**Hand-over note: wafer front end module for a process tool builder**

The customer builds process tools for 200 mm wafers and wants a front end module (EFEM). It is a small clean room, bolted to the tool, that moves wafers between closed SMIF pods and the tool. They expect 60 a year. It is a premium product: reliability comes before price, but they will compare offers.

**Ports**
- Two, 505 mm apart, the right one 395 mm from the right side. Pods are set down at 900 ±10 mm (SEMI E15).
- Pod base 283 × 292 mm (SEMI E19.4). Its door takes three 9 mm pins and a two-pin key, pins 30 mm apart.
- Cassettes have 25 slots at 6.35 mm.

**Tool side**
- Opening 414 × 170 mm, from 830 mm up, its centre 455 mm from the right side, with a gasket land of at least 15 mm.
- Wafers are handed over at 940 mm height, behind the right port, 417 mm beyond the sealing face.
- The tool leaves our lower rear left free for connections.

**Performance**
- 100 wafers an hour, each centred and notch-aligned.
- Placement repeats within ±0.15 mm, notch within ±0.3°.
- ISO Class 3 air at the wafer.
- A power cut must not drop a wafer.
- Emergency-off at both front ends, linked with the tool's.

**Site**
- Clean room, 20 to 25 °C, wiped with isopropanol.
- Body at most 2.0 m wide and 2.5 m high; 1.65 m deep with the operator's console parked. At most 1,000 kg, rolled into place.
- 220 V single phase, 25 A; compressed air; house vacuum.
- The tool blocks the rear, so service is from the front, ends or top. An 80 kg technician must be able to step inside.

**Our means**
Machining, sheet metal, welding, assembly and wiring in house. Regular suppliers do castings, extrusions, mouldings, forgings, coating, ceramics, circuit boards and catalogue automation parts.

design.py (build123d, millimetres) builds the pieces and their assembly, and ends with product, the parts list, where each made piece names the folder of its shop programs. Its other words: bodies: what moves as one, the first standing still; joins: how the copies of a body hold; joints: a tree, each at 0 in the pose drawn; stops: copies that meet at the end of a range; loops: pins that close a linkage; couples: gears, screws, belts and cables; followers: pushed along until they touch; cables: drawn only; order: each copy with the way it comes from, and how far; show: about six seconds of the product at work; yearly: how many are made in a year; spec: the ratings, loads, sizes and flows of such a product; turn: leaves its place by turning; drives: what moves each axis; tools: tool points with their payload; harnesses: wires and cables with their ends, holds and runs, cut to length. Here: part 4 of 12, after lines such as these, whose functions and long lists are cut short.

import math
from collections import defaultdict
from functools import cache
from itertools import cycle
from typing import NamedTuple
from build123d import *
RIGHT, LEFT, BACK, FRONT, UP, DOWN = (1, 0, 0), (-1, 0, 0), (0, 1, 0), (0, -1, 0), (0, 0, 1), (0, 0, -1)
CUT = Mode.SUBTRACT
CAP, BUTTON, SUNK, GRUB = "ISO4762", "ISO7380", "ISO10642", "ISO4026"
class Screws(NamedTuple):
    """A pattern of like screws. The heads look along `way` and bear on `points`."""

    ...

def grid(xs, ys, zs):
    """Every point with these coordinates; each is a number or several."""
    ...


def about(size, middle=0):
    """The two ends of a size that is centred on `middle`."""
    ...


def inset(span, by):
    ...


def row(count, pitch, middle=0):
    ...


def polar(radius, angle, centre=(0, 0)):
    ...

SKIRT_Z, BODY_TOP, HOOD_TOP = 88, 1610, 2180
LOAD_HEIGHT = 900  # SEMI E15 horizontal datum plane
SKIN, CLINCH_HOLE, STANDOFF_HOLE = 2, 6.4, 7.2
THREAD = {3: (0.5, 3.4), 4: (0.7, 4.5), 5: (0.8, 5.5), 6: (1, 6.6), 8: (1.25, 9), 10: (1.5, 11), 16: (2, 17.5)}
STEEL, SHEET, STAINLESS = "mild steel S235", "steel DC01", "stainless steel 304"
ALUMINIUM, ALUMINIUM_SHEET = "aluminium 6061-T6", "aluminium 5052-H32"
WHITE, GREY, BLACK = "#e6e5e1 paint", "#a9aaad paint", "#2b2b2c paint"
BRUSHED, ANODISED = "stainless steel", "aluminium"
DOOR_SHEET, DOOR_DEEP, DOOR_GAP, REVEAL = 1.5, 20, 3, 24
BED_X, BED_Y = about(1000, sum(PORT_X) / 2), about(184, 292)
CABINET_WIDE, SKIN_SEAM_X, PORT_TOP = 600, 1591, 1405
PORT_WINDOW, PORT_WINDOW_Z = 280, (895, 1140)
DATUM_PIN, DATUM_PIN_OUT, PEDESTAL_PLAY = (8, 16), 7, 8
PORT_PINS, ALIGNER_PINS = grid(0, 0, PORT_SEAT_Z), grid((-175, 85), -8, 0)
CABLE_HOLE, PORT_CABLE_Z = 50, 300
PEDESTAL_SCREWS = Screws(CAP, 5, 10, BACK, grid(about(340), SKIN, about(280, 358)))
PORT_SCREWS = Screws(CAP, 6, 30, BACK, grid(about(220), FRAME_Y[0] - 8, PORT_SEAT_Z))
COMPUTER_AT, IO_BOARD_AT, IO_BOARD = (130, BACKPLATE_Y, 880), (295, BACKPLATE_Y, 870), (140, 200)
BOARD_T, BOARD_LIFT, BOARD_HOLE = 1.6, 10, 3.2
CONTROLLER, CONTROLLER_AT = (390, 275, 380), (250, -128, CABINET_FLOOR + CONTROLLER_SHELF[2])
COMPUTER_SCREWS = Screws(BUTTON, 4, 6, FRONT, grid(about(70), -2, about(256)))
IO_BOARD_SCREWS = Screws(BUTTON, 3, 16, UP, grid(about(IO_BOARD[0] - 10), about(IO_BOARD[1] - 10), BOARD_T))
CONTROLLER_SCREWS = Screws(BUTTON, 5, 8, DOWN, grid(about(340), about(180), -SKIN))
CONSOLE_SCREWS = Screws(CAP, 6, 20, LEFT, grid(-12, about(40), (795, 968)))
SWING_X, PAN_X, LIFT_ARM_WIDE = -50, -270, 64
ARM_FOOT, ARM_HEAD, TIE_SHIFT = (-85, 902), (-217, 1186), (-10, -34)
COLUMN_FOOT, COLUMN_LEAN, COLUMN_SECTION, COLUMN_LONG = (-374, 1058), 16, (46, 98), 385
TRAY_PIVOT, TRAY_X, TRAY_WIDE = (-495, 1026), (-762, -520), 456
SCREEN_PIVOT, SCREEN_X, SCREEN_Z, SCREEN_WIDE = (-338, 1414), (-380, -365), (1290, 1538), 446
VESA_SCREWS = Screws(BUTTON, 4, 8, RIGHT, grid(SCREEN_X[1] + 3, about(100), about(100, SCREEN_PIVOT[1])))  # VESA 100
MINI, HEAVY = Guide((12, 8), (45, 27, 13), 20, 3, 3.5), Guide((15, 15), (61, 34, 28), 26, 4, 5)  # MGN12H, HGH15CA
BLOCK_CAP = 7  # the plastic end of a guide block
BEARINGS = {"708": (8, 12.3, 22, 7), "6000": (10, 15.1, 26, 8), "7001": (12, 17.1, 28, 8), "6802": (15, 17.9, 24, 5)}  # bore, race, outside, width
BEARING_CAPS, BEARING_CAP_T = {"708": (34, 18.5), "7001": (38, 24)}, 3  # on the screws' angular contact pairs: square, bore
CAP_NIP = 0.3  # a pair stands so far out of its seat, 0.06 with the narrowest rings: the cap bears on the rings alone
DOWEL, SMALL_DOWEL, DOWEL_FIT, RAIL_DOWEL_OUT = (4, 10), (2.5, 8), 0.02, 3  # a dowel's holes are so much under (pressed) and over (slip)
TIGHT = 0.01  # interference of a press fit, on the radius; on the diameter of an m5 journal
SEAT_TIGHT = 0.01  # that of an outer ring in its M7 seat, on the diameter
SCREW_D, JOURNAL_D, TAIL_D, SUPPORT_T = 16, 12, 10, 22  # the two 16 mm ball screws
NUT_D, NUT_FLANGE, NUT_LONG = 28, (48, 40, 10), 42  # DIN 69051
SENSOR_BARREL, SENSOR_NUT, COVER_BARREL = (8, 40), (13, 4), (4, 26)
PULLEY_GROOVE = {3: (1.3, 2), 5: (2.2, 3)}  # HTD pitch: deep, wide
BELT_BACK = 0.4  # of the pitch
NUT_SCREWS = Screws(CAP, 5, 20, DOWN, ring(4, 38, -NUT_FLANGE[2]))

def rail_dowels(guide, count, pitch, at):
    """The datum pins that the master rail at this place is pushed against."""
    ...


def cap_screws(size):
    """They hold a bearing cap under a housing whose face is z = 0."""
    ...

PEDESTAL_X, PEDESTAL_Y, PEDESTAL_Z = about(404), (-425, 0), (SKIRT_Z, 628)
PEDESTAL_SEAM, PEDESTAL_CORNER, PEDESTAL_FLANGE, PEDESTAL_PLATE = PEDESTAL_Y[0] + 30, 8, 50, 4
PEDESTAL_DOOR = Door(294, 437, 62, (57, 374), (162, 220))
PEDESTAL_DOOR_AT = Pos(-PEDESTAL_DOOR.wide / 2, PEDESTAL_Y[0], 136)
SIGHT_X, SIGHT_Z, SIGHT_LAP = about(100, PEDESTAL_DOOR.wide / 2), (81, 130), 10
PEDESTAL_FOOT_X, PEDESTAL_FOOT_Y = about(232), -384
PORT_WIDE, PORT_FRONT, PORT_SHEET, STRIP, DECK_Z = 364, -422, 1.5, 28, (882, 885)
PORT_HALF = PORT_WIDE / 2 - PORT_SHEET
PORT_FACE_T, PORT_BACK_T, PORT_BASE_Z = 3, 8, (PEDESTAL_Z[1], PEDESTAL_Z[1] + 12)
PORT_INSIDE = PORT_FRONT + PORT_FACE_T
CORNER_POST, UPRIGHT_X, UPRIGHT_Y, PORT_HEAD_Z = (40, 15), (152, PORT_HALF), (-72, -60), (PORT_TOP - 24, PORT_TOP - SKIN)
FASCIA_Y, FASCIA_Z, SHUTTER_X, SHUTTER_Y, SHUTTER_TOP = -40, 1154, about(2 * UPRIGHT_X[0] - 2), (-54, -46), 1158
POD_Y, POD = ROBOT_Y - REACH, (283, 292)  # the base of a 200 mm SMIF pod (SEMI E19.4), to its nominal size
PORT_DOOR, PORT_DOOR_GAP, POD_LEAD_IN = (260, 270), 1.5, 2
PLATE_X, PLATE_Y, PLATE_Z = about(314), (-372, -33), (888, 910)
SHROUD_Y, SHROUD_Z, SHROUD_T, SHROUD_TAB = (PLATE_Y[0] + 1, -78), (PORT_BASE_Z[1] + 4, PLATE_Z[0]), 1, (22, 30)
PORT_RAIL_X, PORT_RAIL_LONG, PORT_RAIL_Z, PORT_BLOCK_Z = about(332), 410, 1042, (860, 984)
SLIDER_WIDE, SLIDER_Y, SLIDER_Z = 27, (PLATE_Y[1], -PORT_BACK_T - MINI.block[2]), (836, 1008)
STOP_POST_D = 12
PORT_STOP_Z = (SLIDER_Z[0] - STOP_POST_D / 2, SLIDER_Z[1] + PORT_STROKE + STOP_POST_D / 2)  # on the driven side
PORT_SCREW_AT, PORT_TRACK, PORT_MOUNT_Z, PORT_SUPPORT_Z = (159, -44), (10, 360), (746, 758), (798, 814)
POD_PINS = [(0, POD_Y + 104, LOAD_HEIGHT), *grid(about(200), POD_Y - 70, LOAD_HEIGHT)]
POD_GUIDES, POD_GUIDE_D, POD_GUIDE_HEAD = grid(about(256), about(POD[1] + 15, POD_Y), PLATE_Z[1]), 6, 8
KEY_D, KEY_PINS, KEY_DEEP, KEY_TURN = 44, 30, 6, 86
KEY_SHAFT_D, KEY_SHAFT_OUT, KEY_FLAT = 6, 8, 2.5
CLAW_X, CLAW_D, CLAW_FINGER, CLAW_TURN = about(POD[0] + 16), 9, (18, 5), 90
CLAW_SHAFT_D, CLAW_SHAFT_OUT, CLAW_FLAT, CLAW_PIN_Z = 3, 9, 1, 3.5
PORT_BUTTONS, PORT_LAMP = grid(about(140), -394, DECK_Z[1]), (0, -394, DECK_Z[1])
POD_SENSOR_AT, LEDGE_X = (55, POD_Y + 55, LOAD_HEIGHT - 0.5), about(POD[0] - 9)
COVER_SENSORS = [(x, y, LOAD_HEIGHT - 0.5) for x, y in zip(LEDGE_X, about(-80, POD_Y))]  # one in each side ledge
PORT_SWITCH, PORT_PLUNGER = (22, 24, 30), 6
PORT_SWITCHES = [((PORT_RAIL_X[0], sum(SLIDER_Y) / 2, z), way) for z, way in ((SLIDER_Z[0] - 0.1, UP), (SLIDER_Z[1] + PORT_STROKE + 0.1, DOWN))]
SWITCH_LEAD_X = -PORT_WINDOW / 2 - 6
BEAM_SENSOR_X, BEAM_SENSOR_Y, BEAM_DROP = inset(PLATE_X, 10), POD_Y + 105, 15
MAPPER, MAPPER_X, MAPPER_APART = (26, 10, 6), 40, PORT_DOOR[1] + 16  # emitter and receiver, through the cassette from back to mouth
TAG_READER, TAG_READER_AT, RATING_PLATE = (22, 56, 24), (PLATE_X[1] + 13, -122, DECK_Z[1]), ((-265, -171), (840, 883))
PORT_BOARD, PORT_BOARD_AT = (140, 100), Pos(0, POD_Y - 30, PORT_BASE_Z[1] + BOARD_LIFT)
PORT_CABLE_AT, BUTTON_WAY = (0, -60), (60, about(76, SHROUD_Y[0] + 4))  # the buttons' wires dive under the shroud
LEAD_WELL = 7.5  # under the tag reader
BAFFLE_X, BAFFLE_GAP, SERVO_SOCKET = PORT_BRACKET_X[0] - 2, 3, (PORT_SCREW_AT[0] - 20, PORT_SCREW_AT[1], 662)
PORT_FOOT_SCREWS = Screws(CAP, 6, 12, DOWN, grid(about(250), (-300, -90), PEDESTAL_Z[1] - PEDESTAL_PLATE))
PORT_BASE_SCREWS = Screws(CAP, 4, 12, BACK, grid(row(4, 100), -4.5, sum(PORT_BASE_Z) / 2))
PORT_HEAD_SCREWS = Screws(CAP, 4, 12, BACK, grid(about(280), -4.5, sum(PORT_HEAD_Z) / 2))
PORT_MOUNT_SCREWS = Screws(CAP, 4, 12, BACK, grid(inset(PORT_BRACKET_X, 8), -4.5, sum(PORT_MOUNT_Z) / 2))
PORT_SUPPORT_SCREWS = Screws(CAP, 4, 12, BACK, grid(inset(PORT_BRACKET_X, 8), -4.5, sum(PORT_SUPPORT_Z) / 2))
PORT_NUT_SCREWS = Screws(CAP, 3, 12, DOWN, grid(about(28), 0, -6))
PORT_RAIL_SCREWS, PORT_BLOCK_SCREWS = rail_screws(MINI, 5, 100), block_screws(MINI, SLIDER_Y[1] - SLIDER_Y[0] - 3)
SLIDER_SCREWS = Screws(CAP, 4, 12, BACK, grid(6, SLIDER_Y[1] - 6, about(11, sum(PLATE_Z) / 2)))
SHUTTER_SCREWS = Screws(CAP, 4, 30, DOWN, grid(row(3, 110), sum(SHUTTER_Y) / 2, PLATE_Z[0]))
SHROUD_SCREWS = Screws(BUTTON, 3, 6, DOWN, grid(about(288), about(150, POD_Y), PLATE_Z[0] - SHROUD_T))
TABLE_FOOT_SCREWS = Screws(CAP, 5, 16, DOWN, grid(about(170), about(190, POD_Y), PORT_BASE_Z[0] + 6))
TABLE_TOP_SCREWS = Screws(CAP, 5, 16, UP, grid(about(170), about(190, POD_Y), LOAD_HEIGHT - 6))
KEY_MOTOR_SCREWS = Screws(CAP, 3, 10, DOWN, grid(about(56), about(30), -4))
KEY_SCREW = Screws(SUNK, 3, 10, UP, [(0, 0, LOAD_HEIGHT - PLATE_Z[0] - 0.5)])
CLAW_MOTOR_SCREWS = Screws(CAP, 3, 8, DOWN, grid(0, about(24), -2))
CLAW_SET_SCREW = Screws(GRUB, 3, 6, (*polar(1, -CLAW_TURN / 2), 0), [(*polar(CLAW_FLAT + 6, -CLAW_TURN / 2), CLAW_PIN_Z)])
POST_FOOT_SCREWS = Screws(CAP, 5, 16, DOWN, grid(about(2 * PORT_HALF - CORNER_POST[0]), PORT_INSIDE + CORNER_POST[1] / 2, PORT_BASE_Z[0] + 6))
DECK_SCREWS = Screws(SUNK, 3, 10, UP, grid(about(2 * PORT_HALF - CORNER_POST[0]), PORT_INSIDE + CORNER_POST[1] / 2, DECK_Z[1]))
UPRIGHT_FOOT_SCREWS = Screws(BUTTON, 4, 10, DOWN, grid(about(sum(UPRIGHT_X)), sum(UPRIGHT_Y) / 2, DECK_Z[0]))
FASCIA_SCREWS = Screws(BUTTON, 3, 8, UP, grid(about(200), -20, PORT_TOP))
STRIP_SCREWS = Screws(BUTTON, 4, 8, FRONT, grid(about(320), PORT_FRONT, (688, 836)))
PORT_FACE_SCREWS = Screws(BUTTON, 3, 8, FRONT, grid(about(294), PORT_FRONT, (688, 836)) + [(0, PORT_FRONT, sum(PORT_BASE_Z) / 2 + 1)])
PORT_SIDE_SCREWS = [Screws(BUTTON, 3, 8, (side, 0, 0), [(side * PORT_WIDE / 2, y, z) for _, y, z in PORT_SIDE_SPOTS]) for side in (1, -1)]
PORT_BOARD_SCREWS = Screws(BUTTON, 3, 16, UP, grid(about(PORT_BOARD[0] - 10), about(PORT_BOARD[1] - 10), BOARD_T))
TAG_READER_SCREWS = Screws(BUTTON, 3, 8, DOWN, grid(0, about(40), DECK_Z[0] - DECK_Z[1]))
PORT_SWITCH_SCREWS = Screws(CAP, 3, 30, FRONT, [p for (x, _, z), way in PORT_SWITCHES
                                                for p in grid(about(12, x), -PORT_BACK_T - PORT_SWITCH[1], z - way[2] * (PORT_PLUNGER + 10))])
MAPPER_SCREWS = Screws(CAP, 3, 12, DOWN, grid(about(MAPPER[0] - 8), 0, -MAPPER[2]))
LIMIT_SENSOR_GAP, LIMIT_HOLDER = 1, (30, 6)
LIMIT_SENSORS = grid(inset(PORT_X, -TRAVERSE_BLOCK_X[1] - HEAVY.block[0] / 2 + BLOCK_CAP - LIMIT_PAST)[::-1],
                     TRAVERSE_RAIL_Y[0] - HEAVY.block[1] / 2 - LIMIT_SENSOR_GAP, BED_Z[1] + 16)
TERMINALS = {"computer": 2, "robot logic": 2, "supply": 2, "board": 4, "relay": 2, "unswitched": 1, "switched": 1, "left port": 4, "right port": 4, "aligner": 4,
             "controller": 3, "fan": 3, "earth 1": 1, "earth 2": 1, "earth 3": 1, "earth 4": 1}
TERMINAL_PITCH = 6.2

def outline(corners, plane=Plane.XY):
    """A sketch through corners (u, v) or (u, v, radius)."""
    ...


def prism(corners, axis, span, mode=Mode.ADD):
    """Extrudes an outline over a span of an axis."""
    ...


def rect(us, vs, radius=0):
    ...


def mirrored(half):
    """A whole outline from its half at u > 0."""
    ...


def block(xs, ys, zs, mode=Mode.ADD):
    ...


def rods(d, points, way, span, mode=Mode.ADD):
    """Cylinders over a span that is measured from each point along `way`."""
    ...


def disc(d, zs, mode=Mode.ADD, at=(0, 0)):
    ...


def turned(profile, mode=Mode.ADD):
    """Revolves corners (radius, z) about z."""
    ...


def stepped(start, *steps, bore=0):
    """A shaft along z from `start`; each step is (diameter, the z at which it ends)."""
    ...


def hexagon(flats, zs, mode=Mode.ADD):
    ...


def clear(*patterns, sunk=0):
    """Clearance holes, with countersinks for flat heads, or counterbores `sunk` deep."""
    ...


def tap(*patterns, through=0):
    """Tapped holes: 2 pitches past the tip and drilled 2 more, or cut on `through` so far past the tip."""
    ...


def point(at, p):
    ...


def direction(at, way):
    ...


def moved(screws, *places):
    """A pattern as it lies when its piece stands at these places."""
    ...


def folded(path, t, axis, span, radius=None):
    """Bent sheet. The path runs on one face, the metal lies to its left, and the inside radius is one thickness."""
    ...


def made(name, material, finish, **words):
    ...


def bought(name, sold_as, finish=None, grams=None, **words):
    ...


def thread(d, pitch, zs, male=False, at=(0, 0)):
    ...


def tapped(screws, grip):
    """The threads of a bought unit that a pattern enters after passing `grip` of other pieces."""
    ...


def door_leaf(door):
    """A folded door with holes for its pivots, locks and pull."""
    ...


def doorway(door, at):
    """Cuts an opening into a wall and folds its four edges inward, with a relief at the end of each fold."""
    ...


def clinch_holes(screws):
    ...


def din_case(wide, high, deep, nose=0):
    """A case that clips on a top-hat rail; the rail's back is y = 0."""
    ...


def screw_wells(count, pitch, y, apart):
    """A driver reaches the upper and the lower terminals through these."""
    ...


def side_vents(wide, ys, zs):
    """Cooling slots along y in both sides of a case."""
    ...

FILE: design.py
@bought("Mains filter", "mains noise filter 250 V 30 A, rail clip", "zinc steel", 450, material="PA6")
def make_mains_filter():
    with BuildPart() as case:
        din_case(60, 120, 62)
    return case.part


@bought("Power supply", "power supply 230 V to 24 V 20 A 480 W, rail clip", ANODISED, 1500, material="PA6")
def make_power_supply():
    with BuildPart() as supply:
        din_case(86, 125, 135)
        screw_wells(8, 9, -135, 104)
        side_vents(86, (-120, -30), row(8, 12))
    return supply.part


@bought("Traverse drive", "servo drive 230 V 400 W with safe torque off, rail clip", "dark grey plastic", 1100, material="PA6")
def make_traverse_drive():
    with BuildPart() as case:
        din_case(55, 168, 160)
        block(about(40), about(4, -160), (48, 68), CUT)  # display
        with Locations(*grid(row(4, 10), -160, 36)):
            Box(7, 3, 7)
        side_vents(55, (-145, -70), row(10, 14))
    return case.part


STRIP_BLOCKS = ("36 screw terminals 4 mm2 with jumpers, earth blocks and fuse blocks (10 A to the contactors; "
                "4 A each to computer, robot logic and ports; 2 A each to relay logic, interlock board and aligner), rail clip")


@bought("Terminal strip", STRIP_BLOCKS, "grey plastic", 440, material="PA6")
def make_terminal_strip():
    with BuildPart() as strip:
        din_case(230, 60, 44, 8)
        rods(4, grid(row(sum(TERMINALS.values()), TERMINAL_PITCH), -44, about(30)), BACK, (0, 10), CUT)
    return strip.part


@bought("Computer", "fanless industrial computer 24 V 60 W", "dark grey paint", 3200)
def make_computer():
    with BuildPart() as computer:
        block(about(100), (-2, 0), about(272))
        block(about(100), (-180, 0), about(240))
        with Locations(*grid(-47, row(12, 13, -92), 0)):
            Box(10, 7, 240, mode=CUT)
        clear(COMPUTER_SCREWS)
    return computer.part


def bare_board(size, screws):
    prism(rect(about(size[0]), about(size[1]), 3), "Z", (0, BOARD_T))
    rods(BOARD_HOLE, screws.points, DOWN, (0, BOARD_T), CUT)


@made("Interlock board", "FR4", "green plastic")
def make_interlock_board():
    """Gathers the door, pressure and port signals, and switches the valves, the tower and the fan."""
    with BuildPart() as board:
        bare_board(IO_BOARD, IO_BOARD_SCREWS)
    return board.part


@bought("Board spacer", "spacer sleeve 7 x 3.2 x 10", "nickel", 2, material="brass C360")
def make_board_spacer():
    with BuildPart() as spacer:
        stepped(-BOARD_LIFT, (7, 0), bore=3.2)
    return spacer.part


@bought("Robot controller", "three-axis robot controller 230 V 1200 W, 390 x 275 x 380", "dark grey paint", 14000, threads=tapped(CONTROLLER_SCREWS, SKIN))
def make_robot_controller():
    with BuildPart() as controller:
        prism(rect(about(CONTROLLER[0]), about(CONTROLLER[1]), 4), "Z", (0, CONTROLLER[2]))
        front, middle = -CONTROLLER[1] / 2, CONTROLLER[2] / 2
        with Locations(*grid(-70, front, row(18, 16, middle))):
            Box(180, 8, 7, mode=CUT)  # air intake
        block((60, 160), about(4, front), (middle + 95, middle + 140), CUT)  # display
        rods(24, grid(about(60, 110), front, (middle - 20, middle + 40)), FRONT, (0, 8))  # key switch, reset, pendant and service sockets
        tap(CONTROLLER_SCREWS)
    return controller.part


# ---------------------------------------------------------------- Pieces: console
CONSOLE = "wall arm for screen and keyboard, gas spring, friction joints with inner stops, 8 kg, USB-C lead inside"
SILVER = "#d8d8d8 paint"
TIE_FOOT, TIE_HEAD = ((x + TIE_SHIFT[0], z + TIE_SHIFT[1]) for x, z in (ARM_FOOT, ARM_HEAD))


def cross_pins(d, spots, wide, mode=Mode.ADD):
    rods(d, [(x, 0, z) for x, z in spots], BACK, about(wide), mode)


@bought("Console wall plate", CONSOLE, SILVER, 550)
def make_console_wall_plate():
    with BuildPart() as plate:
        prism(rect(about(72), (780, 985), 10), "X", (-12, 0))
        prism([(-12, -28), (-12, 28), (SWING_X - 28, 28, 27), (SWING_X - 28, -28, 27)], "Z", (813, 840))
        disc(20, (840, 875), at=(SWING_X, 0))
        clear(CONSOLE_SCREWS)
    return plate.part


@bought("Console knuckle", CONSOLE, SILVER, 400)
def make_console_knuckle():
    with BuildPart() as knuckle:
        disc(58, (840.05, 884), at=(SWING_X, 0))
        prism([(-36, 840.05), (-36, 890), (-82, 918, 8), (-98, 905), (-108, 860, 8), (-74, 840.05)], "Y", about(50))
        disc(20.1, (840, 876), CUT, (SWING_X, 0))
        prism([(-84, 852), (-84, 880), (-104, 930), (-130, 930), (-130, 852)], "Y", about(16.2), CUT)
        cross_pins(10, [ARM_FOOT], LIFT_ARM_WIDE + 2)
        cross_pins(8, [TIE_FOOT], 50)
    return knuckle.part


@bought("Console lift arm", CONSOLE, SILVER, 1300)
def make_console_lift_arm():
    """A crowned shell over the gas spring and the tie."""
    with BuildPart() as arm:
        prism([(-66, 916, 4), (-126, 1066, 900), (-202, 1204, 8), (-226, 1200, 8), (-244, 1156, 8), (-116, 868, 8), (-90, 884)], "Y", about(LIFT_ARM_WIDE))
        chamfer(arm.faces().sort_by(Axis.Y)[0].edges() + arm.faces().sort_by(Axis.Y)[-1].edges(), 3)
        prism([(-60, 895), (-130, 1060), (-207, 1196), (-260, 1210), (-262, 1130), (-226, 1122), (-136, 921), (-140, 850)], "Y", about(50.2), CUT)
        cross_pins(48, [ARM_FOOT], 50.2, CUT)
        cross_pins(10.1, [ARM_FOOT, ARM_HEAD], LIFT_ARM_WIDE, CUT)
    return arm.part


@bought("Console tie", CONSOLE, "dark grey paint", 250)
def make_console_tie():
    with BuildPart() as tie:
        prism([(TIE_FOOT[0] - 4, TIE_FOOT[1]), (TIE_FOOT[0] + 4, TIE_FOOT[1]), (TIE_HEAD[0] + 4, TIE_HEAD[1]), (TIE_HEAD[0] - 4, TIE_HEAD[1])], "Y", about(16))
        cross_pins(15, [TIE_FOOT, TIE_HEAD], 16)
        cross_pins(8.1, [TIE_FOOT, TIE_HEAD], 16, CUT)
    return tie.part


@bought("Console head", CONSOLE, SILVER, 250)
def make_console_head():
    with BuildPart() as head:
        prism([(PAN_X, 1164), (-240, 1164), (-236, 1145), (-220, 1145), (-209, 1186, 5), (-216, 1194, 5), (-230, 1188), (PAN_X, 1188)], "Y", about(36))
        disc(36, (1164, 1188), at=(PAN_X, 0))
        cross_pins(16, [ARM_HEAD], 50)
        block((-242, -200), about(16.2), (1140, 1164), CUT)
        cross_pins(10, [ARM_HEAD], LIFT_ARM_WIDE + 2)
        cross_pins(8, [TIE_HEAD], 36)
        disc(12.1, (1160, 1190), CUT, (PAN_X, 0))
    return head.part


@bought("Console column", CONSOLE, SILVER, 2100)
def make_console_column():
    deep, wide = COLUMN_SECTION
    with BuildPart() as post:
        prism(rect(about(deep), about(wide), 9), "Z", (-6, COLUMN_LONG))
        prism([(-deep, -6), (deep / 2 + 1, -6), (deep / 2 + 1, COLUMN_LONG, 26), (-deep, COLUMN_LONG)], "Y", about(wide + 2), Mode.INTERSECT)
        block((deep / 2 - 6, deep), about(16), (36, 110), CUT)
        prism(rect(about(wide - 8), (92, 208), 5), "X", (deep / 2 - 4, deep / 2 + 7))
        rods(11, [(deep / 2 + 7, 0, 196)], LEFT, (0, 4), CUT)
    with BuildPart() as column:
        add(Pos(COLUMN_FOOT[0], 0, COLUMN_FOOT[1]) * Rot(0, COLUMN_LEAN, 0) * post.part)
        prism([(-356, 1012, 4), (-350, 1058), (-398, 1064), (-402, 1044), (TRAY_PIVOT[0], 1039), (TRAY_PIVOT[0], 1013)], "Y", about(90))
        cross_pins(26, [TRAY_PIVOT], 90)
        cross_pins(10, [TRAY_PIVOT], 124)
        for zs, root in (((1146, 1163.95), -325), ((1188.05, 1206), -312)):
            prism([(root, -20), (PAN_X + 16, -16, 14), (PAN_X + 16, 16, 14), (root, 20)], "Z", zs)
        disc(12, (1146, 1206), at=(PAN_X, 0))
        prism([(-300, 1372), (-290, 1418), (SCREEN_PIVOT[0] - 12, 1436, 10), (SCREEN_PIVOT[0] - 12, 1396, 10)], "Y", about(40))
        cross_pins(8, [SCREEN_PIVOT], 52)
    return column.part


@bought("Keyboard tray", CONSOLE, SILVER, 1200)
def make_keyboard_tray():
    x, z = TRAY_PIVOT
    with BuildPart() as shelf:
        prism(rect(TRAY_X, about(TRAY_WIDE), 22), "Z", (z - 11, z + 4))
        prism(rect(inset(TRAY_X, 8), about(TRAY_WIDE - 16), 15), "Z", (z + 1, z + 4), CUT)
        prism([(TRAY_X[0] + 30, z - 11), (TRAY_X[0] + 60, z - 22), (TRAY_X[1] - 25, z - 22), (TRAY_X[1] - 12, z - 11)], "Y", about(260))
        for ys in ((-60, -45.1), (45.1, 60)):
            prism([(TRAY_X[1] - 6, z - 11), (x + 15, z - 16, 13), (x + 15, z + 16, 13), (TRAY_X[1] - 6, z + 4)], "Y", ys)
        cross_pins(10.1, [TRAY_PIVOT], 124, CUT)
    return shelf.part

@bought("Screen bracket", CONSOLE, "#505050 paint", 200)
def make_screen_bracket():
    x, z = SCREEN_PIVOT
    star = [(24, -38, 8), (53, -65, 7), (65, -53, 7), (38, -24, 8), (38, 24, 8), (65, 53, 7), (53, 65, 7), (24, 38, 8)]
    with BuildPart() as bracket:
        prism([(u, z + v, r) for u, v, r in mirrored(star)], "X", (SCREEN_X[1], SCREEN_X[1] + 3))
        for ys in ((-24, -20.1), (20.1, 24)):
            prism([(SCREEN_X[1], z - 24), (x + 12, z - 13, 9), (x + 12, z + 13, 9), (SCREEN_X[1], z + 24)], "Y", ys)
        cross_pins(8.1, [SCREEN_PIVOT], 52, CUT)
        clear(VESA_SCREWS)
    return bracket.part


@bought("Screen", "touch screen 19.5 inch, USB-C 20 V 20 W, VESA 100", "#2c2c2c plastic", 2200, threads=tapped(VESA_SCREWS, 3))
def make_screen():
    with BuildPart() as screen:
        prism(rect(about(SCREEN_WIDE), SCREEN_Z, 7), "X", SCREEN_X)
        rods(14, grid(sum(SCREEN_X) / 2, -SCREEN_WIDE / 2, (1332, 1383)), FRONT, (-1, 20))  # the two plugs
        tap(VESA_SCREWS)
    return screen.part


# ---------------------------------------------------------------- Pieces: guides, bearings, screws and motors
def profile_rail(guide, long, screws):
    wide, high = guide.rail
    prism(mirrored([(wide / 2, 0), (wide / 2, high - 4), (wide / 2 - 1, high - 3), (wide / 2 - 1, high - 2), (wide / 2, high - 1), (wide / 2, high)]), "X", about(long))
    clear(screws, sunk=high)  # of its holes at 25 (size 12) or 60 (size 15), those without a screw are capped flush


def guide_block(guide):
    (wide, high), (long, outside, top) = guide.rail, guide.block
    half = wide / 2 + 0.05
    block(about(long - 2 * BLOCK_CAP), about(outside), (3.5, top))
    block(about(long), about(outside - 1), (3.5, top - 0.6))
    prism(mirrored([(half, 0), (half, high - 3.95), (half - 1, high - 2.95), (half - 1, high - 2.05), (half, high - 1.05), (half, high + 0.1)]), "X", about(long), CUT)
    rods(guide.d, grid(about(guide.holes), about(guide.holes), top), DOWN, (0, guide.depth), CUT)


def block_threads(guide):
    return [{"male": False, "d": guide.d, "pitch": THREAD[guide.d][0], "from": [x, y, z], "to": [x, y, z - guide.depth]}
            for x, y, z in grid(about(guide.holes), about(guide.holes), guide.block[2])]


@bought("Mini block", "miniature ball guide block size 12, long, sealed", BRUSHED, 54, threads=block_threads(MINI))
def make_mini_block():
    with BuildPart() as carriage:
        guide_block(MINI)
    return carriage.part


@bought("Guide block", "ball guide block size 15, with wipers and lubricator", "steel", 180, threads=block_threads(HEAVY))
def make_guide_block():
    with BuildPart() as carriage:
        guide_block(HEAVY)
    return carriage.part


@cache
def make_inner_ring(size):
    bore, race, _, wide = BEARINGS[size]
    with BuildPart() as inner:
        stepped(0, (race, wide), bore=bore)
    return inner.part


@cache
def make_outer_ring(size):
    _, race, outside, wide = BEARINGS[size]
    with BuildPart() as outer:
        stepped(0, (outside, wide), bore=race + 0.1)
        for z in (0, wide):
            disc((race + outside) / 2 + 1, about(0.6, z), CUT)
    return outer.part


def bearing_seats(size, at, thick):
    """For two bearings with a rib between them, in a housing whose upper face lies at `at`."""
    _, _, outside, wide = BEARINGS[size]
    seat = outside - SEAT_TIGHT
    for d, span in ((outside - 2, (-thick, 0)), (seat, (-wide, 0)), (seat, (-thick, wide - thick))):
        rods(d, [tuple(at.position)], direction(at, UP), span, CUT)


def pair_seat(size, at, thick):
    """One bore from below for a matched pair, which a cap clamps against the shoulder; the housing's upper face lies at `at`."""
    _, _, outside, wide = BEARINGS[size]
    for d, span in ((BEARING_CAPS[size][1], (-thick, 0)), (outside - SEAT_TIGHT, (-thick, 2 * wide - thick))):
        rods(d, [tuple(at.position)], direction(at, UP), span, CUT)
    relief = about(BEARING_CAPS[size][0] + 2)
    extrude(outline(rect(relief, relief, 4.5), Plane(at * Pos(0, 0, -thick))), CAP_NIP, dir=direction(at, UP), mode=CUT)
    tap(moved(cap_screws(size), at * Pos(0, 0, -thick)))


def bearing_cap(size):
    square, bore = BEARING_CAPS[size]
    prism(rect(about(square), about(square), 3), "Z", (-BEARING_CAP_T, 0))
    disc(bore, (-BEARING_CAP_T, 0), CUT)
    clear(cap_screws(size))


@made("Bearing cap", STAINLESS, BRUSHED)
def make_bearing_cap():
    with BuildPart() as cap:
        bearing_cap("7001")
    return cap.part


@made("Port bearing cap", STAINLESS, BRUSHED)
def make_port_bearing_cap():
    with BuildPart() as cap:
        bearing_cap("708")
    return cap.part


def dowel(d, long):
    turned([(0, 0), (0.4 * d, 0), (d / 2, 0.1 * d), (d / 2, long - 0.1 * d), (0.4 * d, long), (0, long)])


def dowel_holes(size, points, way, deep, pressed=True):
    rods(size[0] + (-DOWEL_FIT if pressed else DOWEL_FIT), points, way, (0, deep), CUT)


def datum_holes(pins, way, deep):
    """A hole for a station's first pin, and for the second a slot that points at it."""
    d, (first, second) = DATUM_PIN[0] + DOWEL_FIT, pins
    rods(d, [first], way, (0, deep), CUT)
    with BuildSketch(Plane(origin=second, x_dir=Vector(second) - Vector(first), z_dir=way)) as slot:
        SlotCenterToCenter(4, d)
    extrude(slot.sketch, deep, mode=CUT)


@bought("Dowel", "ISO2338 4x10", "steel")
def make_dowel():
    with BuildPart() as pin:
        dowel(*DOWEL)
    return pin.part


@bought("Datum pin", "ISO2338 8x16", "steel")
def make_datum_pin():
    with BuildPart() as pin:
        dowel(*DATUM_PIN)
    return pin.part


@bought("Small dowel", "ISO2338 2.5x8", "steel")
def make_small_dowel():
    with BuildPart() as pin:
        dowel(*SMALL_DOWEL)
    return pin.part


def ball_screw(stub, long):
    """The support's face is z = 0; the journal and its M12 x 1 lie below it, the track and the tail above."""
    shoulder = 2 * BEARINGS["7001"][3] - SUPPORT_T
    stepped(-SUPPORT_T - 12 - stub, (10, -SUPPORT_T - 12), (JOURNAL_D, 2 - SUPPORT_T), (JOURNAL_D + TIGHT, shoulder), (SCREW_D, long), (TAIL_D + TIGHT, long + 11))
    block((4.5, 6), about(10), (-SUPPORT_T - 12 - stub, -SUPPORT_T - 13), CUT)


def ball_nut():
    """The flange's seat is z = 0, the barrel stands above it."""
    stepped(-NUT_FLANGE[2], (NUT_FLANGE[0], 0), (NUT_D - 0.05, NUT_LONG - NUT_FLANGE[2]), bore=SCREW_D + 0.1)
    block(about(NUT_FLANGE[1]), about(NUT_FLANGE[0]), about(2 * NUT_LONG), Mode.INTERSECT)
    clear(NUT_SCREWS)


JOURNAL_THREAD = [thread(JOURNAL_D, 1, (-SUPPORT_T + 2, -SUPPORT_T - 12), male=True)]


@bought("Lock nut M12", "bearing lock nut M12 x 1", "blackened steel", 14, threads=[thread(12, 1, (0, -8))])
def make_lock_nut_m12():
    with BuildPart() as nut:
        hexagon(19, (-8, -1.5))
        disc(16.5, (-1.5, 0))
        disc(12, (-8, 0), CUT)
    return nut.part


def servo_case(square, long, pilot, shaft):
    """The flange is z = 0 and the case lies below it."""
    prism(rect(about(square), about(square), 4), "Z", (-6, 0))
    prism(mirrored([(0.25 * square, -square / 2), (square / 2, -0.25 * square), (square / 2, 0.25 * square), (0.25 * square, square / 2)]), "Z", (-long, -6))
    disc(pilot - 0.05, (0, 2.5))
    disc(shaft + 0.1, (-30, 3), CUT)


def motor_shaft(d, out):
    stepped(-29.95, (d, out))
    block((d / 2 - 0.5, d), about(d), (out - 18, out), CUT)


def coupling(outside, long, bores):
    """A disc coupling with a clamp hub at each end."""
    stepped(0, (outside, 0.4 * long), (outside - 5, 0.6 * long), (outside, long))
    disc(bores[0], (0, long / 2), CUT)
    disc(bores[1], (long / 2, long), CUT)


def toothed(teeth, pitch, zs, start=0):
    """The rim of an HTD pulley, with a groove at the angle `start`."""
    tip = tip_diameter(teeth, pitch)
    deep, wide = PULLEY_GROOVE[pitch]
    with BuildSketch(Plane.XY.offset(zs[0])) as rim:
        Circle(tip / 2)
        with PolarLocations(tip / 2, teeth, start):
            SlotOverall(2 * deep, wide, mode=CUT)
    extrude(rim.sketch, zs[1] - zs[0])


def tip_diameter(teeth, pitch):
    return round(teeth * pitch / math.pi - (0.76 if pitch == 3 else 1.14), 2)


def oval(a, b, centres, z):
    """The outline round a circle of radius a at the origin and one of radius b on +x."""
    angle, far = math.degrees(math.acos((a - b) / centres)), (centres, 0)
    with BuildSketch(Plane.XY.offset(z)) as sketch:
        with BuildLine():
            ThreePointArc(polar(a, angle), (-a, 0), polar(a, -angle))
            Line(polar(a, -angle), polar(b, -angle, far))
            ThreePointArc(polar(b, -angle, far), (centres + b, 0), polar(b, angle, far))
            Line(polar(b, angle, far), polar(a, angle))
        make_face()
    return sketch.sketch


def belt(teeth, pitch, centres, zs):
    """A closed belt round a pulley at the origin and one on +x."""
    for back, mode in ((BELT_BACK * pitch, Mode.ADD), (0, CUT)):
        extrude(oval(*(tip_diameter(n, pitch) / 2 + back for n in teeth), centres, zs[0]), zs[1] - zs[0], dir=UP, mode=mode)


def barrel_sensor(d, long, nut_z=0):
    """It looks along z from its face at z = 0. Its jam nut lies under `nut_z`."""
    turned([(0, -long), (d / 2, -long), (d / 2, -0.6), (d / 2 - 0.6, 0), (0, 0)])
    if nut_z:
        hexagon(SENSOR_NUT[0], (nut_z - SENSOR_NUT[1], nut_z))


SENSOR_THREAD = [thread(SENSOR_BARREL[0], 1, (0, -SENSOR_BARREL[1]), male=True)]


@bought("Limit sensor", "inductive sensor M8 x 40, range 2 mm, 24 V, normally closed, with jam nut", "nickel", 14, threads=SENSOR_THREAD)
def make_limit_sensor():
    with BuildPart() as sensor:
        barrel_sensor(*SENSOR_BARREL, BED_Y[0] - LIMIT_HOLDER[1] - LIMIT_SENSORS[0][1])
    return sensor.part


@bought("Pod sensor", "capacitive sensor M8 x 40, 24 V, normally open, with jam nut", "nickel", 14, threads=SENSOR_THREAD)
def make_pod_sensor():
    with BuildPart() as sensor:
        barrel_sensor(*SENSOR_BARREL, PLATE_Z[0] - POD_SENSOR_AT[2])
    return sensor.part


@bought("Protrusion sensor", "side-view through-beam laser sensor with flange, emitter or receiver, beam 0.5 mm, class 1, 24 V", "black plastic", 6)
def make_protrusion_sensor():
    """It hangs under the port plate and looks along y; its lead leaves the lower end."""
    with BuildPart() as sensor:
        prism(rect(about(MAPPER[0]), about(MAPPER[1]), 1), "Z", (-MAPPER[2], 0))
        prism(rect(about(MAPPER[1]), about(MAPPER[1]), 1), "Z", (-BEAM_DROP - MAPPER[1] / 2, -MAPPER[2]))
        rods(3, [(0, MAPPER[1] / 2, -BEAM_DROP)], FRONT, (0, 0.5), CUT)
        clear(MAPPER_SCREWS)
    return sensor.part


@bought("Cover sensor", "plunger switch, smooth barrel 4 x 26, normally open, 24 V 50 mA", "nickel", 2)
def make_cover_sensor():
    """The rim of the pod's cover presses one on each side of the seat. Each is a channel of the safety relay, and both must close together."""
    with BuildPart() as sensor:
        barrel_sensor(*COVER_BARREL)
        disc(1.5, (0, 2))
    return sensor.part


@bought("Port switch", "safety limit switch with plunger and cable, two contacts, 24 V 1 A", "#e6b91e plastic", 35)
def make_port_switch():
    """z = 0 is the tip of its plunger. The lower one tells that the port is shut, the upper that it is fully open."""
    wide, deep, high = PORT_SWITCH
    seat = -PORT_BACK_T - sum(SLIDER_Y) / 2
    with BuildPart() as switch:
        prism(rect(about(wide), (-PORT_PLUNGER - high, -PORT_PLUNGER), 2), "Y", (seat - deep, seat))
        disc(6, (-PORT_PLUNGER, 0))
        clear(moved(PORT_SWITCH_SCREWS, Pos(*PORT_SWITCHES[0][0]).inverse()))
    return switch.part


@bought("Mapping sensor", "flat through-beam laser sensor, emitter or receiver, beam 0.5 mm, class 1, 24 V", "black plastic", 4)
def make_mapping_sensor():
    """The rising plate carries the beam past all 25 slots: the height and length of each shadow tell full, doubled and crossed ones."""
    with BuildPart() as sensor:
        prism(rect(about(MAPPER[0]), about(MAPPER[1]), 1), "Z", (-MAPPER[2], 0))
        rods(3, [(0, MAPPER[1] / 2, -MAPPER[2] / 2)], FRONT, (0, 0.5), CUT)
        clear(MAPPER_SCREWS)
    return sensor.part


@bought("Stop post", "urethane-sleeved stop post 12 x 24 with M5 stud", "black rubber", 12, threads=[thread(5, 0.8, (0, -7), male=True)])
def make_stop_post():
    with BuildPart() as post:
        stepped(-7, (5, 0), (STOP_POST_D, 24))
        hexagon(4, (21, 24), CUT)
    return post.part


@bought("Buffer", "urethane buffer 15 x 10 with M5 stud", "black rubber", 6, threads=[thread(5, 0.8, (0, -8), male=True)])
def make_buffer():
    with BuildPart() as buffer:
        stepped(-8, (5, 0), (15, 10))
    return buffer.part


# ---------------------------------------------------------------- Pieces: pedestal
@made("Pedestal front", SHEET, WHITE)
def make_pedestal_front():
    (left, right), front = PEDESTAL_X, PEDESTAL_Y[0]
    with BuildPart() as face:
        folded([(left, PEDESTAL_SEAM), (left, front), (right, front), (right, PEDESTAL_SEAM)], SKIN, "Z", PEDESTAL_Z, PEDESTAL_CORNER)
        doorway(PEDESTAL_DOOR, PEDESTAL_DOOR_AT)
    return face.part


@made("Pedestal side", SHEET, WHITE)
def make_pedestal_side():
    """The right side; turned over, it is the left one."""
    right = PEDESTAL_X[1]
    with BuildPart() as side:
        folded([(right, PEDESTAL_SEAM), (right, 0), (right - PEDESTAL_FLANGE, 0)], SKIN, "Z", PEDESTAL_Z)
        clinch_holes(PEDESTAL_SCREWS)
    return side.part


def pedestal_plate(zs):
    half, front = PEDESTAL_X[1] - SKIN, PEDESTAL_Y[0] + SKIN
    prism(mirrored([(half, front, PEDESTAL_CORNER), (half, -SKIN, SKIN)]), "Z", zs)


@made("Pedestal top", STEEL, WHITE)
def make_pedestal_top():
    with BuildPart() as top:
        pedestal_plate((PEDESTAL_Z[1] - PEDESTAL_PLATE, PEDESTAL_Z[1]))
        disc(CABLE_HOLE, PEDESTAL_Z, CUT, PORT_CABLE_AT)
        clear(PORT_FOOT_SCREWS)
    return top.part


@made("Pedestal bottom", STEEL, WHITE)
def make_pedestal_bottom():
    with BuildPart() as bottom:
        pedestal_plate((SKIRT_Z, SKIRT_Z + PEDESTAL_PLATE))
        rods(20, grid(PEDESTAL_FOOT_X, PEDESTAL_FOOT_Y, 0), UP, PEDESTAL_Z, CUT)
    return bottom.part


@made("Pedestal door", SHEET, WHITE)
def make_pedestal_door():
    with BuildPart() as door:
        door_leaf(PEDESTAL_DOOR)
        prism(rect(SIGHT_X, SIGHT_Z, 1), "Y", (0, DOOR_SHEET), CUT)
    return door.part


@made("Sight pane", "polycarbonate", "#454545 plastic")
def make_sight_pane():
    with BuildPart() as pane:
        prism(rect(inset(SIGHT_X, -SIGHT_LAP), inset(SIGHT_Z, -SIGHT_LAP), 12), "Y", (DOOR_SHEET, DOOR_SHEET + 3))
    return pane.part


# ---------------------------------------------------------------- Pieces: load port chassis and covers
def on_port_back(x, z):
    """The place of a rail or a block that runs up the port's back plate."""
    return Plane(origin=(x, -PORT_BACK_T, z), x_dir=UP, z_dir=FRONT).location


PORT_RAILS = [on_port_back(x, PORT_RAIL_Z) for x in PORT_RAIL_X]
PORT_MOTOR_PLACE, PORT_NUT_PLACE = Pos(*PORT_SCREW_AT, PORT_MOUNT_Z[0]), Pos(*PORT_SCREW_AT, PLATE_Z[0])
KEY_PLACE, AT_SLIDERS = Pos(0, POD_Y, PLATE_Z[0]), [Pos(x, 0, 0) for x in PORT_RAIL_X]
AT_CLAWS = [Pos(x, POD_Y, PLATE_Z[0]) * Rot(0, 0, turn) for x, turn in zip(CLAW_X, (180, 0))]
AT_MAPPERS = [Pos(MAPPER_X, y, PLATE_Z[0]) * Rot(0, 0, turn) for y, turn in zip(about(MAPPER_APART, POD_Y), (0, 180))]
AT_BEAMS = [Pos(x, BEAM_SENSOR_Y, PLATE_Z[0]) * Rot(0, 0, turn) for x, turn in zip(BEAM_SENSOR_X, (-90, 90))]
PORT_RAIL_DOWELS = rail_dowels(MINI, 2, 320, PORT_RAILS[1] * Rot(0, 0, 180))


@made("Port base", ALUMINIUM, ANODISED)
def make_port_base():
    with BuildPart() as base:
        block(about(2 * PORT_HALF), (PORT_INSIDE, -PORT_BACK_T), PORT_BASE_Z)
        disc(CABLE_HOLE, PORT_BASE_Z, CUT, PORT_CABLE_AT)
        with BuildSketch(Plane.XY.offset(PORT_BASE_Z[0])), Locations((BUTTON_WAY[0], sum(BUTTON_WAY[1]) / 2)):
            SlotOverall(BUTTON_WAY[1][1] - BUTTON_WAY[1][0], 14, rotation=90)
        extrude(amount=PORT_BASE_Z[1] - PORT_BASE_Z[0], mode=CUT)
        clear(TABLE_FOOT_SCREWS, POST_FOOT_SCREWS, sunk=6)
        tap(PORT_FOOT_SCREWS, moved(PORT_BOARD_SCREWS, PORT_BOARD_AT), through=10)
        tap(PORT_BASE_SCREWS, PORT_FACE_SCREWS, *PORT_SIDE_SCREWS)
    return base.part


@made("Port back", ALUMINIUM, ANODISED)
def make_port_back():
    with BuildPart() as back:
        block(about(2 * PORT_HALF), (-PORT_BACK_T, 0), (PORT_BASE_Z[0], PORT_TOP))
        prism(rect(about(PORT_WINDOW), PORT_WINDOW_Z, 8.5), "Y", (-PORT_BACK_T, 0), CUT)
        clear(PORT_BASE_SCREWS, PORT_HEAD_SCREWS, PORT_MOUNT_SCREWS, PORT_SUPPORT_SCREWS, sunk=5)
        tap(PORT_SCREWS, PORT_SWITCH_SCREWS, moved(PORT_RAIL_SCREWS, *PORT_RAILS), through=5)
        tap(*PORT_SIDE_SCREWS)
        rods(5, grid(PORT_RAIL_X[1], 0, PORT_STOP_Z), FRONT, (0, PORT_BACK_T), CUT)
        dowel_holes(DOWEL, PORT_RAIL_DOWELS, BACK, PORT_BACK_T)
        datum_holes(PORT_PINS, FRONT, PORT_BACK_T)
    return back.part


@made("Port head", ALUMINIUM, BLACK)
def make_port_head():
    with BuildPart() as head:
        half = [(SHUTTER_X[1] + 1, FASCIA_Y + 10, 4), (SHUTTER_X[1] + 1, UPRIGHT_Y[1]), (PORT_HALF, UPRIGHT_Y[1]), (PORT_HALF, -PORT_BACK_T)]
        prism(mirrored(half), "Z", PORT_HEAD_Z)
        tap(PORT_HEAD_SCREWS, FASCIA_SCREWS, *PORT_SIDE_SCREWS)
    return head.part


def upright(xs):
    """Above the plate's way it reaches back to the fascia: the shutter rises along a flush wall, and no finger gets in behind it."""
    (front, back), cheek, top = UPRIGHT_Y, FASCIA_Y - 0.5, PORT_HEAD_Z[0] - 0.2
    prism([(front, DECK_Z[1]), (back, DECK_Z[1]), (back, FASCIA_Z), (cheek, FASCIA_Z), (cheek, top), (back, top), (back, PORT_TOP), (front, PORT_TOP)], "X", xs)
    tap(UPRIGHT_FOOT_SCREWS, *PORT_SIDE_SCREWS)


@made("Port upright", ALUMINIUM, BLACK)
def make_port_upright():
    """The right one; the end of the ball screw fills its notch."""
    with BuildPart() as post:
        upright(UPRIGHT_X)
        block(UPRIGHT_X, (PORT_SCREW_AT[1] - PORT_TRACK[0] / 2 - 1.5, FASCIA_Y), (FASCIA_Z, PORT_SUPPORT_Z[1] + PORT_TRACK[1] + SKIN), CUT)
    return post.part


@made("Port fascia", ALUMINIUM_SHEET, GREY)
def make_port_fascia():
    """Its ears reach behind the uprights and cover the rails; the right one starts above the ball screw."""
    half, starts = UPRIGHT_X[0] - 1, (SHUTTER_TOP + SKIN, PORT_SUPPORT_Z[1] + PORT_TRACK[1] + SKIN)
    with BuildPart() as fascia:
        path = [(-PORT_BACK_T, PORT_TOP), (FASCIA_Y, PORT_TOP), (FASCIA_Y, FASCIA_Z), (-PORT_BACK_T, FASCIA_Z)]
        folded(path, SKIN, "X", about(2 * half))
        for side, z in zip((-1, 1), starts):
            block((side * half, side * (PORT_HALF - 1)), (FASCIA_Y, FASCIA_Y + SKIN), (z, PORT_HEAD_Z[0] - 0.5))
        block((-half, SWITCH_LEAD_X + 5), (-PORT_BACK_T - 6, -PORT_BACK_T), about(4 * SKIN, FASCIA_Z), CUT)  # for the upper limit switch's cable
        clear(FASCIA_SCREWS)
    return fascia.part


@made("Port corner post", ALUMINIUM, ANODISED)
def make_port_corner_post():
    """The right post; turned about, it is the left one."""
    with BuildPart() as post:
        block((PORT_HALF - CORNER_POST[0], PORT_HALF), (PORT_INSIDE, PORT_INSIDE + CORNER_POST[1]), (PORT_BASE_Z[1], DECK_Z[0]))
        tap(POST_FOOT_SCREWS, DECK_SCREWS)
        tap(STRIP_SCREWS, PORT_FACE_SCREWS, through=CORNER_POST[1])
    return post.part


@made("Port strip", ALUMINIUM_SHEET, BLACK)
def make_port_strip():
    with BuildPart() as strip:
        block((PORT_WIDE / 2 - STRIP, PORT_WIDE / 2), (PORT_FRONT, PORT_INSIDE), (PORT_BASE_Z[0], DECK_Z[1]))
        clear(STRIP_SCREWS)
    return strip.part


@made("Port face", ALUMINIUM_SHEET, GREY)
def make_port_face():
    with BuildPart() as face:
        block(about(PORT_WIDE - 2 * STRIP - 0.5), (PORT_FRONT, PORT_INSIDE), (PORT_BASE_Z[0], DECK_Z[1]))
        clear(PORT_FACE_SCREWS)
    return face.part


@made("Port side", STAINLESS, "#8a8a88 paint")
def make_port_side():
    bottom = PORT_BASE_Z[0]
    with BuildPart() as side:
        corners = [(PORT_INSIDE, bottom), (0, bottom), (0, PORT_TOP), (UPRIGHT_Y[0], PORT_TOP), (UPRIGHT_Y[0], DECK_Z[1], 1), (PORT_INSIDE, DECK_Z[1])]
        prism(corners, "X", (PORT_HALF, PORT_WIDE / 2))
        clear(PORT_SIDE_SCREWS[0])
    return side.part


@made("Rating plate", ALUMINIUM_SHEET, ANODISED)
def make_rating_plate():
    with BuildPart() as plate:
        prism(rect(*RATING_PLATE, 2), "X", (PORT_WIDE / 2, PORT_WIDE / 2 + 0.5))
    return plate.part


@made("Port deck", ALUMINIUM_SHEET, GREY)
def make_port_deck():
    half = PLATE_X[1] + 2
    with BuildPart() as deck:
        prism(mirrored([(PORT_HALF, PORT_INSIDE), (PORT_HALF, UPRIGHT_Y[1]), (half, UPRIGHT_Y[1]), (half, PLATE_Y[0] - 2, 3)]), "Z", DECK_Z)
        rods(16, [*PORT_BUTTONS, PORT_LAMP], DOWN, (0, DECK_Z[1] - DECK_Z[0]), CUT)
        disc(LEAD_WELL, DECK_Z, CUT, TAG_READER_AT[:2])
        clear(DECK_SCREWS, UPRIGHT_FOOT_SCREWS, moved(TAG_READER_SCREWS, Pos(*TAG_READER_AT)))
    return deck.part


@bought("Port button", "illuminated push button 16 mm, 24 V, with clamp nut", BRUSHED, 15)
def make_port_button():
    with BuildPart() as button:
        stepped(-30, (16, 0), (22, 3), (15, 6))
    return button.part


@made("Port board", "FR4", "green plastic")
def make_port_board():
    """Runs the lift, the latch key and the hold-downs, and reads the port's sensors."""
    with BuildPart() as board:
        bare_board(PORT_BOARD, PORT_BOARD_SCREWS)
    return board.part


# ---------------------------------------------------------------- Pieces: port door and latch key
@made("Port pillar", ALUMINIUM, ANODISED)
def make_port_pillar():
    high = PLATE_Z[0] - PORT_BASE_Z[1]
    with BuildPart() as pillar:
        stepped(0, (20, high))
        tap(Screws(CAP, 5, 10, DOWN, [(0, 0, 0)]), Screws(CAP, 5, 10, UP, [(0, 0, high)]))
    return pillar.part


@made("Port door", ALUMINIUM, ANODISED)
def make_port_door():
    """It stays at the load height and carries the pod's door with the cassette."""
    with BuildPart() as door:
        prism(rect(about(PORT_DOOR[0]), about(PORT_DOOR[1], POD_Y), 18), "Z", (PLATE_Z[0], LOAD_HEIGHT))
        disc(KEY_D + 1, (LOAD_HEIGHT - KEY_DEEP, LOAD_HEIGHT), CUT, (0, POD_Y))
        disc(16, PLATE_Z, CUT, (0, POD_Y))
        rods(6, POD_PINS, DOWN, (0, LOAD_HEIGHT - PLATE_Z[0]), CUT)
        disc(SENSOR_BARREL[0], PLATE_Z, CUT, POD_SENSOR_AT[:2])
        clear(TABLE_TOP_SCREWS, sunk=6)
        tap(moved(KEY_MOTOR_SCREWS, KEY_PLACE))
    return door.part


@made("Pod pin", "stainless steel 303", BRUSHED)
def make_pod_pin():
    with BuildPart() as pin:
        turned([(0, -10), (2.6, -10), (3 + TIGHT, -9), (3 + TIGHT, 0), (4.5, 0), (4.5, 6), (2, 11), (0, 11)])
    return pin.part


@made("Pod guide", "stainless steel 303", BRUSHED)
def make_pod_guide():
    """A low cone at each corner of the seat, which leads the pod toward it."""
    shank, head = POD_GUIDE_D / 2 + TIGHT, POD_GUIDE_HEAD / 2
    with BuildPart() as guide:
        turned([(0, -10), (shank - 0.4, -10), (shank, -9), (shank, 0), (head, 0), (head, 3), (head - 3, 6), (0, 6)])
    return guide.part


@made("Latch key", "stainless steel 303", BRUSHED)
def make_latch_key():
    """Its slot sits on the shaft's two flats, and its two pins enter the cam of the pod's door."""
    top = KEY_SCREW.points[0][2]
    with BuildPart() as key:
        stepped(KEY_SHAFT_OUT - 4, (15, KEY_SHAFT_OUT), (KEY_D, top))
        block(about(2 * KEY_FLAT + 0.04), about(16), (0, KEY_SHAFT_OUT), CUT)
        clear(KEY_SCREW)
        rods(5, grid(about(KEY_PINS), 0, top), UP, (0, 8))
    return key.part


KEY_MOTOR = "gear motor 24 V 4 W, 100:1, 1.2 N m, 6 mm shaft, with two end sensors"


@bought("Key motor", KEY_MOTOR, "zinc steel", 210)
def make_key_motor():
    with BuildPart() as motor:
        prism(rect(about(66), about(40), 4), "Z", (-4, 0))
        stepped(-62, (33, -28), (37, 0))
        disc(6.1, (-15, 0), CUT)
        clear(KEY_MOTOR_SCREWS)
    return motor.part


@bought("Key motor shaft", KEY_MOTOR, "steel", 4.5, threads=tapped(KEY_SCREW, KEY_SCREW.points[0][2] - KEY_SHAFT_OUT))
def make_key_motor_shaft():
    with BuildPart() as shaft:
        stepped(-14.95, (KEY_SHAFT_D, KEY_SHAFT_OUT))
        for side in (1, -1):
            block((side * KEY_FLAT, side * KEY_SHAFT_D), about(KEY_SHAFT_D), (2, KEY_SHAFT_OUT), CUT)
        tap(KEY_SCREW)
    return shaft.part


# ---------------------------------------------------------------- Pieces: port plate and its lift
def claw_pocket(at):
    """A hold-down's set screw swings in it: the walls are its stops, and the roof takes a pull on the pod's cover."""
    radius = CLAW_SET_SCREW.d / 2
    apex, zs = (-radius / math.sin(math.radians(CLAW_TURN / 2)), 0), (PLATE_Z[0], PLATE_Z[0] + CLAW_PIN_Z + radius + 0.1)
    prism([point(at, (*p, 0))[:2] for p in (apex, *(polar(2 * CLAW_D, a, apex) for a in about(CLAW_TURN)))], "Z", zs, CUT)
    disc(CLAW_D + 2, zs, CUT, tuple(at.position)[:2])


@made("Port plate", ALUMINIUM, BLACK)
def make_port_plate():
    """It holds the pod's cover and rises with it; a lead-in guides the pod onto the ledge."""
    half, ear = PLATE_X[1], PORT_RAIL_X[1] + SLIDER_WIDE / 2
    neck, seat = UPRIGHT_X[0] - 1, (about(POD[0] + 1), about(POD[1] + 1, POD_Y))
    with BuildPart() as plate:
        prism(mirrored([(half, PLATE_Y[0], 6), (half, UPRIGHT_Y[0] - 14), (neck, UPRIGHT_Y[0] - 6, 4), (neck, UPRIGHT_Y[1] + 5, 3.5),
                        (ear, UPRIGHT_Y[1] + 5), (ear, PLATE_Y[1])]), "Z", PLATE_Z)
        prism(rect(*seat, 12), "Z", (LOAD_HEIGHT, PLATE_Z[1]), CUT)
        chamfer(plate.faces().sort_by(Axis.Z)[-1].inner_wires()[0].edges(), POD_LEAD_IN)
        prism(rect(about(PORT_DOOR[0] + 2 * PORT_DOOR_GAP), about(PORT_DOOR[1] + 2 * PORT_DOOR_GAP, POD_Y), 19.5), "Z", PLATE_Z, CUT)
        disc(12, PLATE_Z, CUT, PORT_SCREW_AT)
        rods(CLAW_D, grid(CLAW_X, POD_Y, 0), UP, PLATE_Z, CUT)
        rods(POD_GUIDE_D, POD_GUIDES, DOWN, (0, PLATE_Z[1] - PLATE_Z[0]), CUT)
        for at in AT_CLAWS:
            claw_pocket(at)
        rods(COVER_BARREL[0] + 0.1, COVER_SENSORS, DOWN, (-1, COVER_BARREL[1]), CUT)
        clear(SHUTTER_SCREWS)
        tap(moved(SLIDER_SCREWS, *AT_SLIDERS), SHROUD_SCREWS, moved(PORT_NUT_SCREWS, PORT_NUT_PLACE),
            moved(CLAW_MOTOR_SCREWS, *AT_CLAWS), moved(MAPPER_SCREWS, *AT_MAPPERS, *AT_BEAMS))
    return plate.part


@made("Port shutter", ALUMINIUM, BLACK)
def make_port_shutter():
    """Shuts the window to the chamber while the plate is down."""
    with BuildPart() as shutter:
        block(SHUTTER_X, SHUTTER_Y, (PLATE_Z[1], SHUTTER_TOP))
        tap(SHUTTER_SCREWS)
    return shutter.part

@made("Port shroud", STAINLESS, BRUSHED)
def make_port_shroud():
    """Rises out of the box, and walls the cassette in on three sides; its tail shuts screw and rail off from the wafers' way. This is its right half."""
    half, top = PLATE_X[1] - 1, SHROUD_Z[1]
    with BuildPart() as shroud:
        path = [(0, SHROUD_Y[0]), (half, SHROUD_Y[0]), (half, SHROUD_Y[1]), (BAFFLE_X, SHROUD_Y[1]), (BAFFLE_X, -PORT_BACK_T - BAFFLE_GAP)]
        folded(path, SHROUD_T, "Z", (SHROUD_Z[0], top - 3 * SHROUD_T))
        prism(rect(about(20, SERVO_SOCKET[1]), (PORT_BASE_Z[0], SERVO_SOCKET[2] + 10), 4), "X", about(4 * SHROUD_T, BAFFLE_X), CUT)  # over the servo's plug
        for y in {p[1] for p in SHROUD_SCREWS.points}:
            folded([(half, top - 10), (half, top), (half - SHROUD_TAB[0], top)], SHROUD_T, "Y", about(SHROUD_TAB[1], y))
        clear(SHROUD_SCREWS)
    return shroud.part


@made("Port left shroud", STAINLESS, BRUSHED)
def make_port_left_shroud():
    with BuildPart() as shroud:
        add(make_port_shroud())
        mirror(about=Plane.YZ, mode=Mode.REPLACE)
    return shroud.part
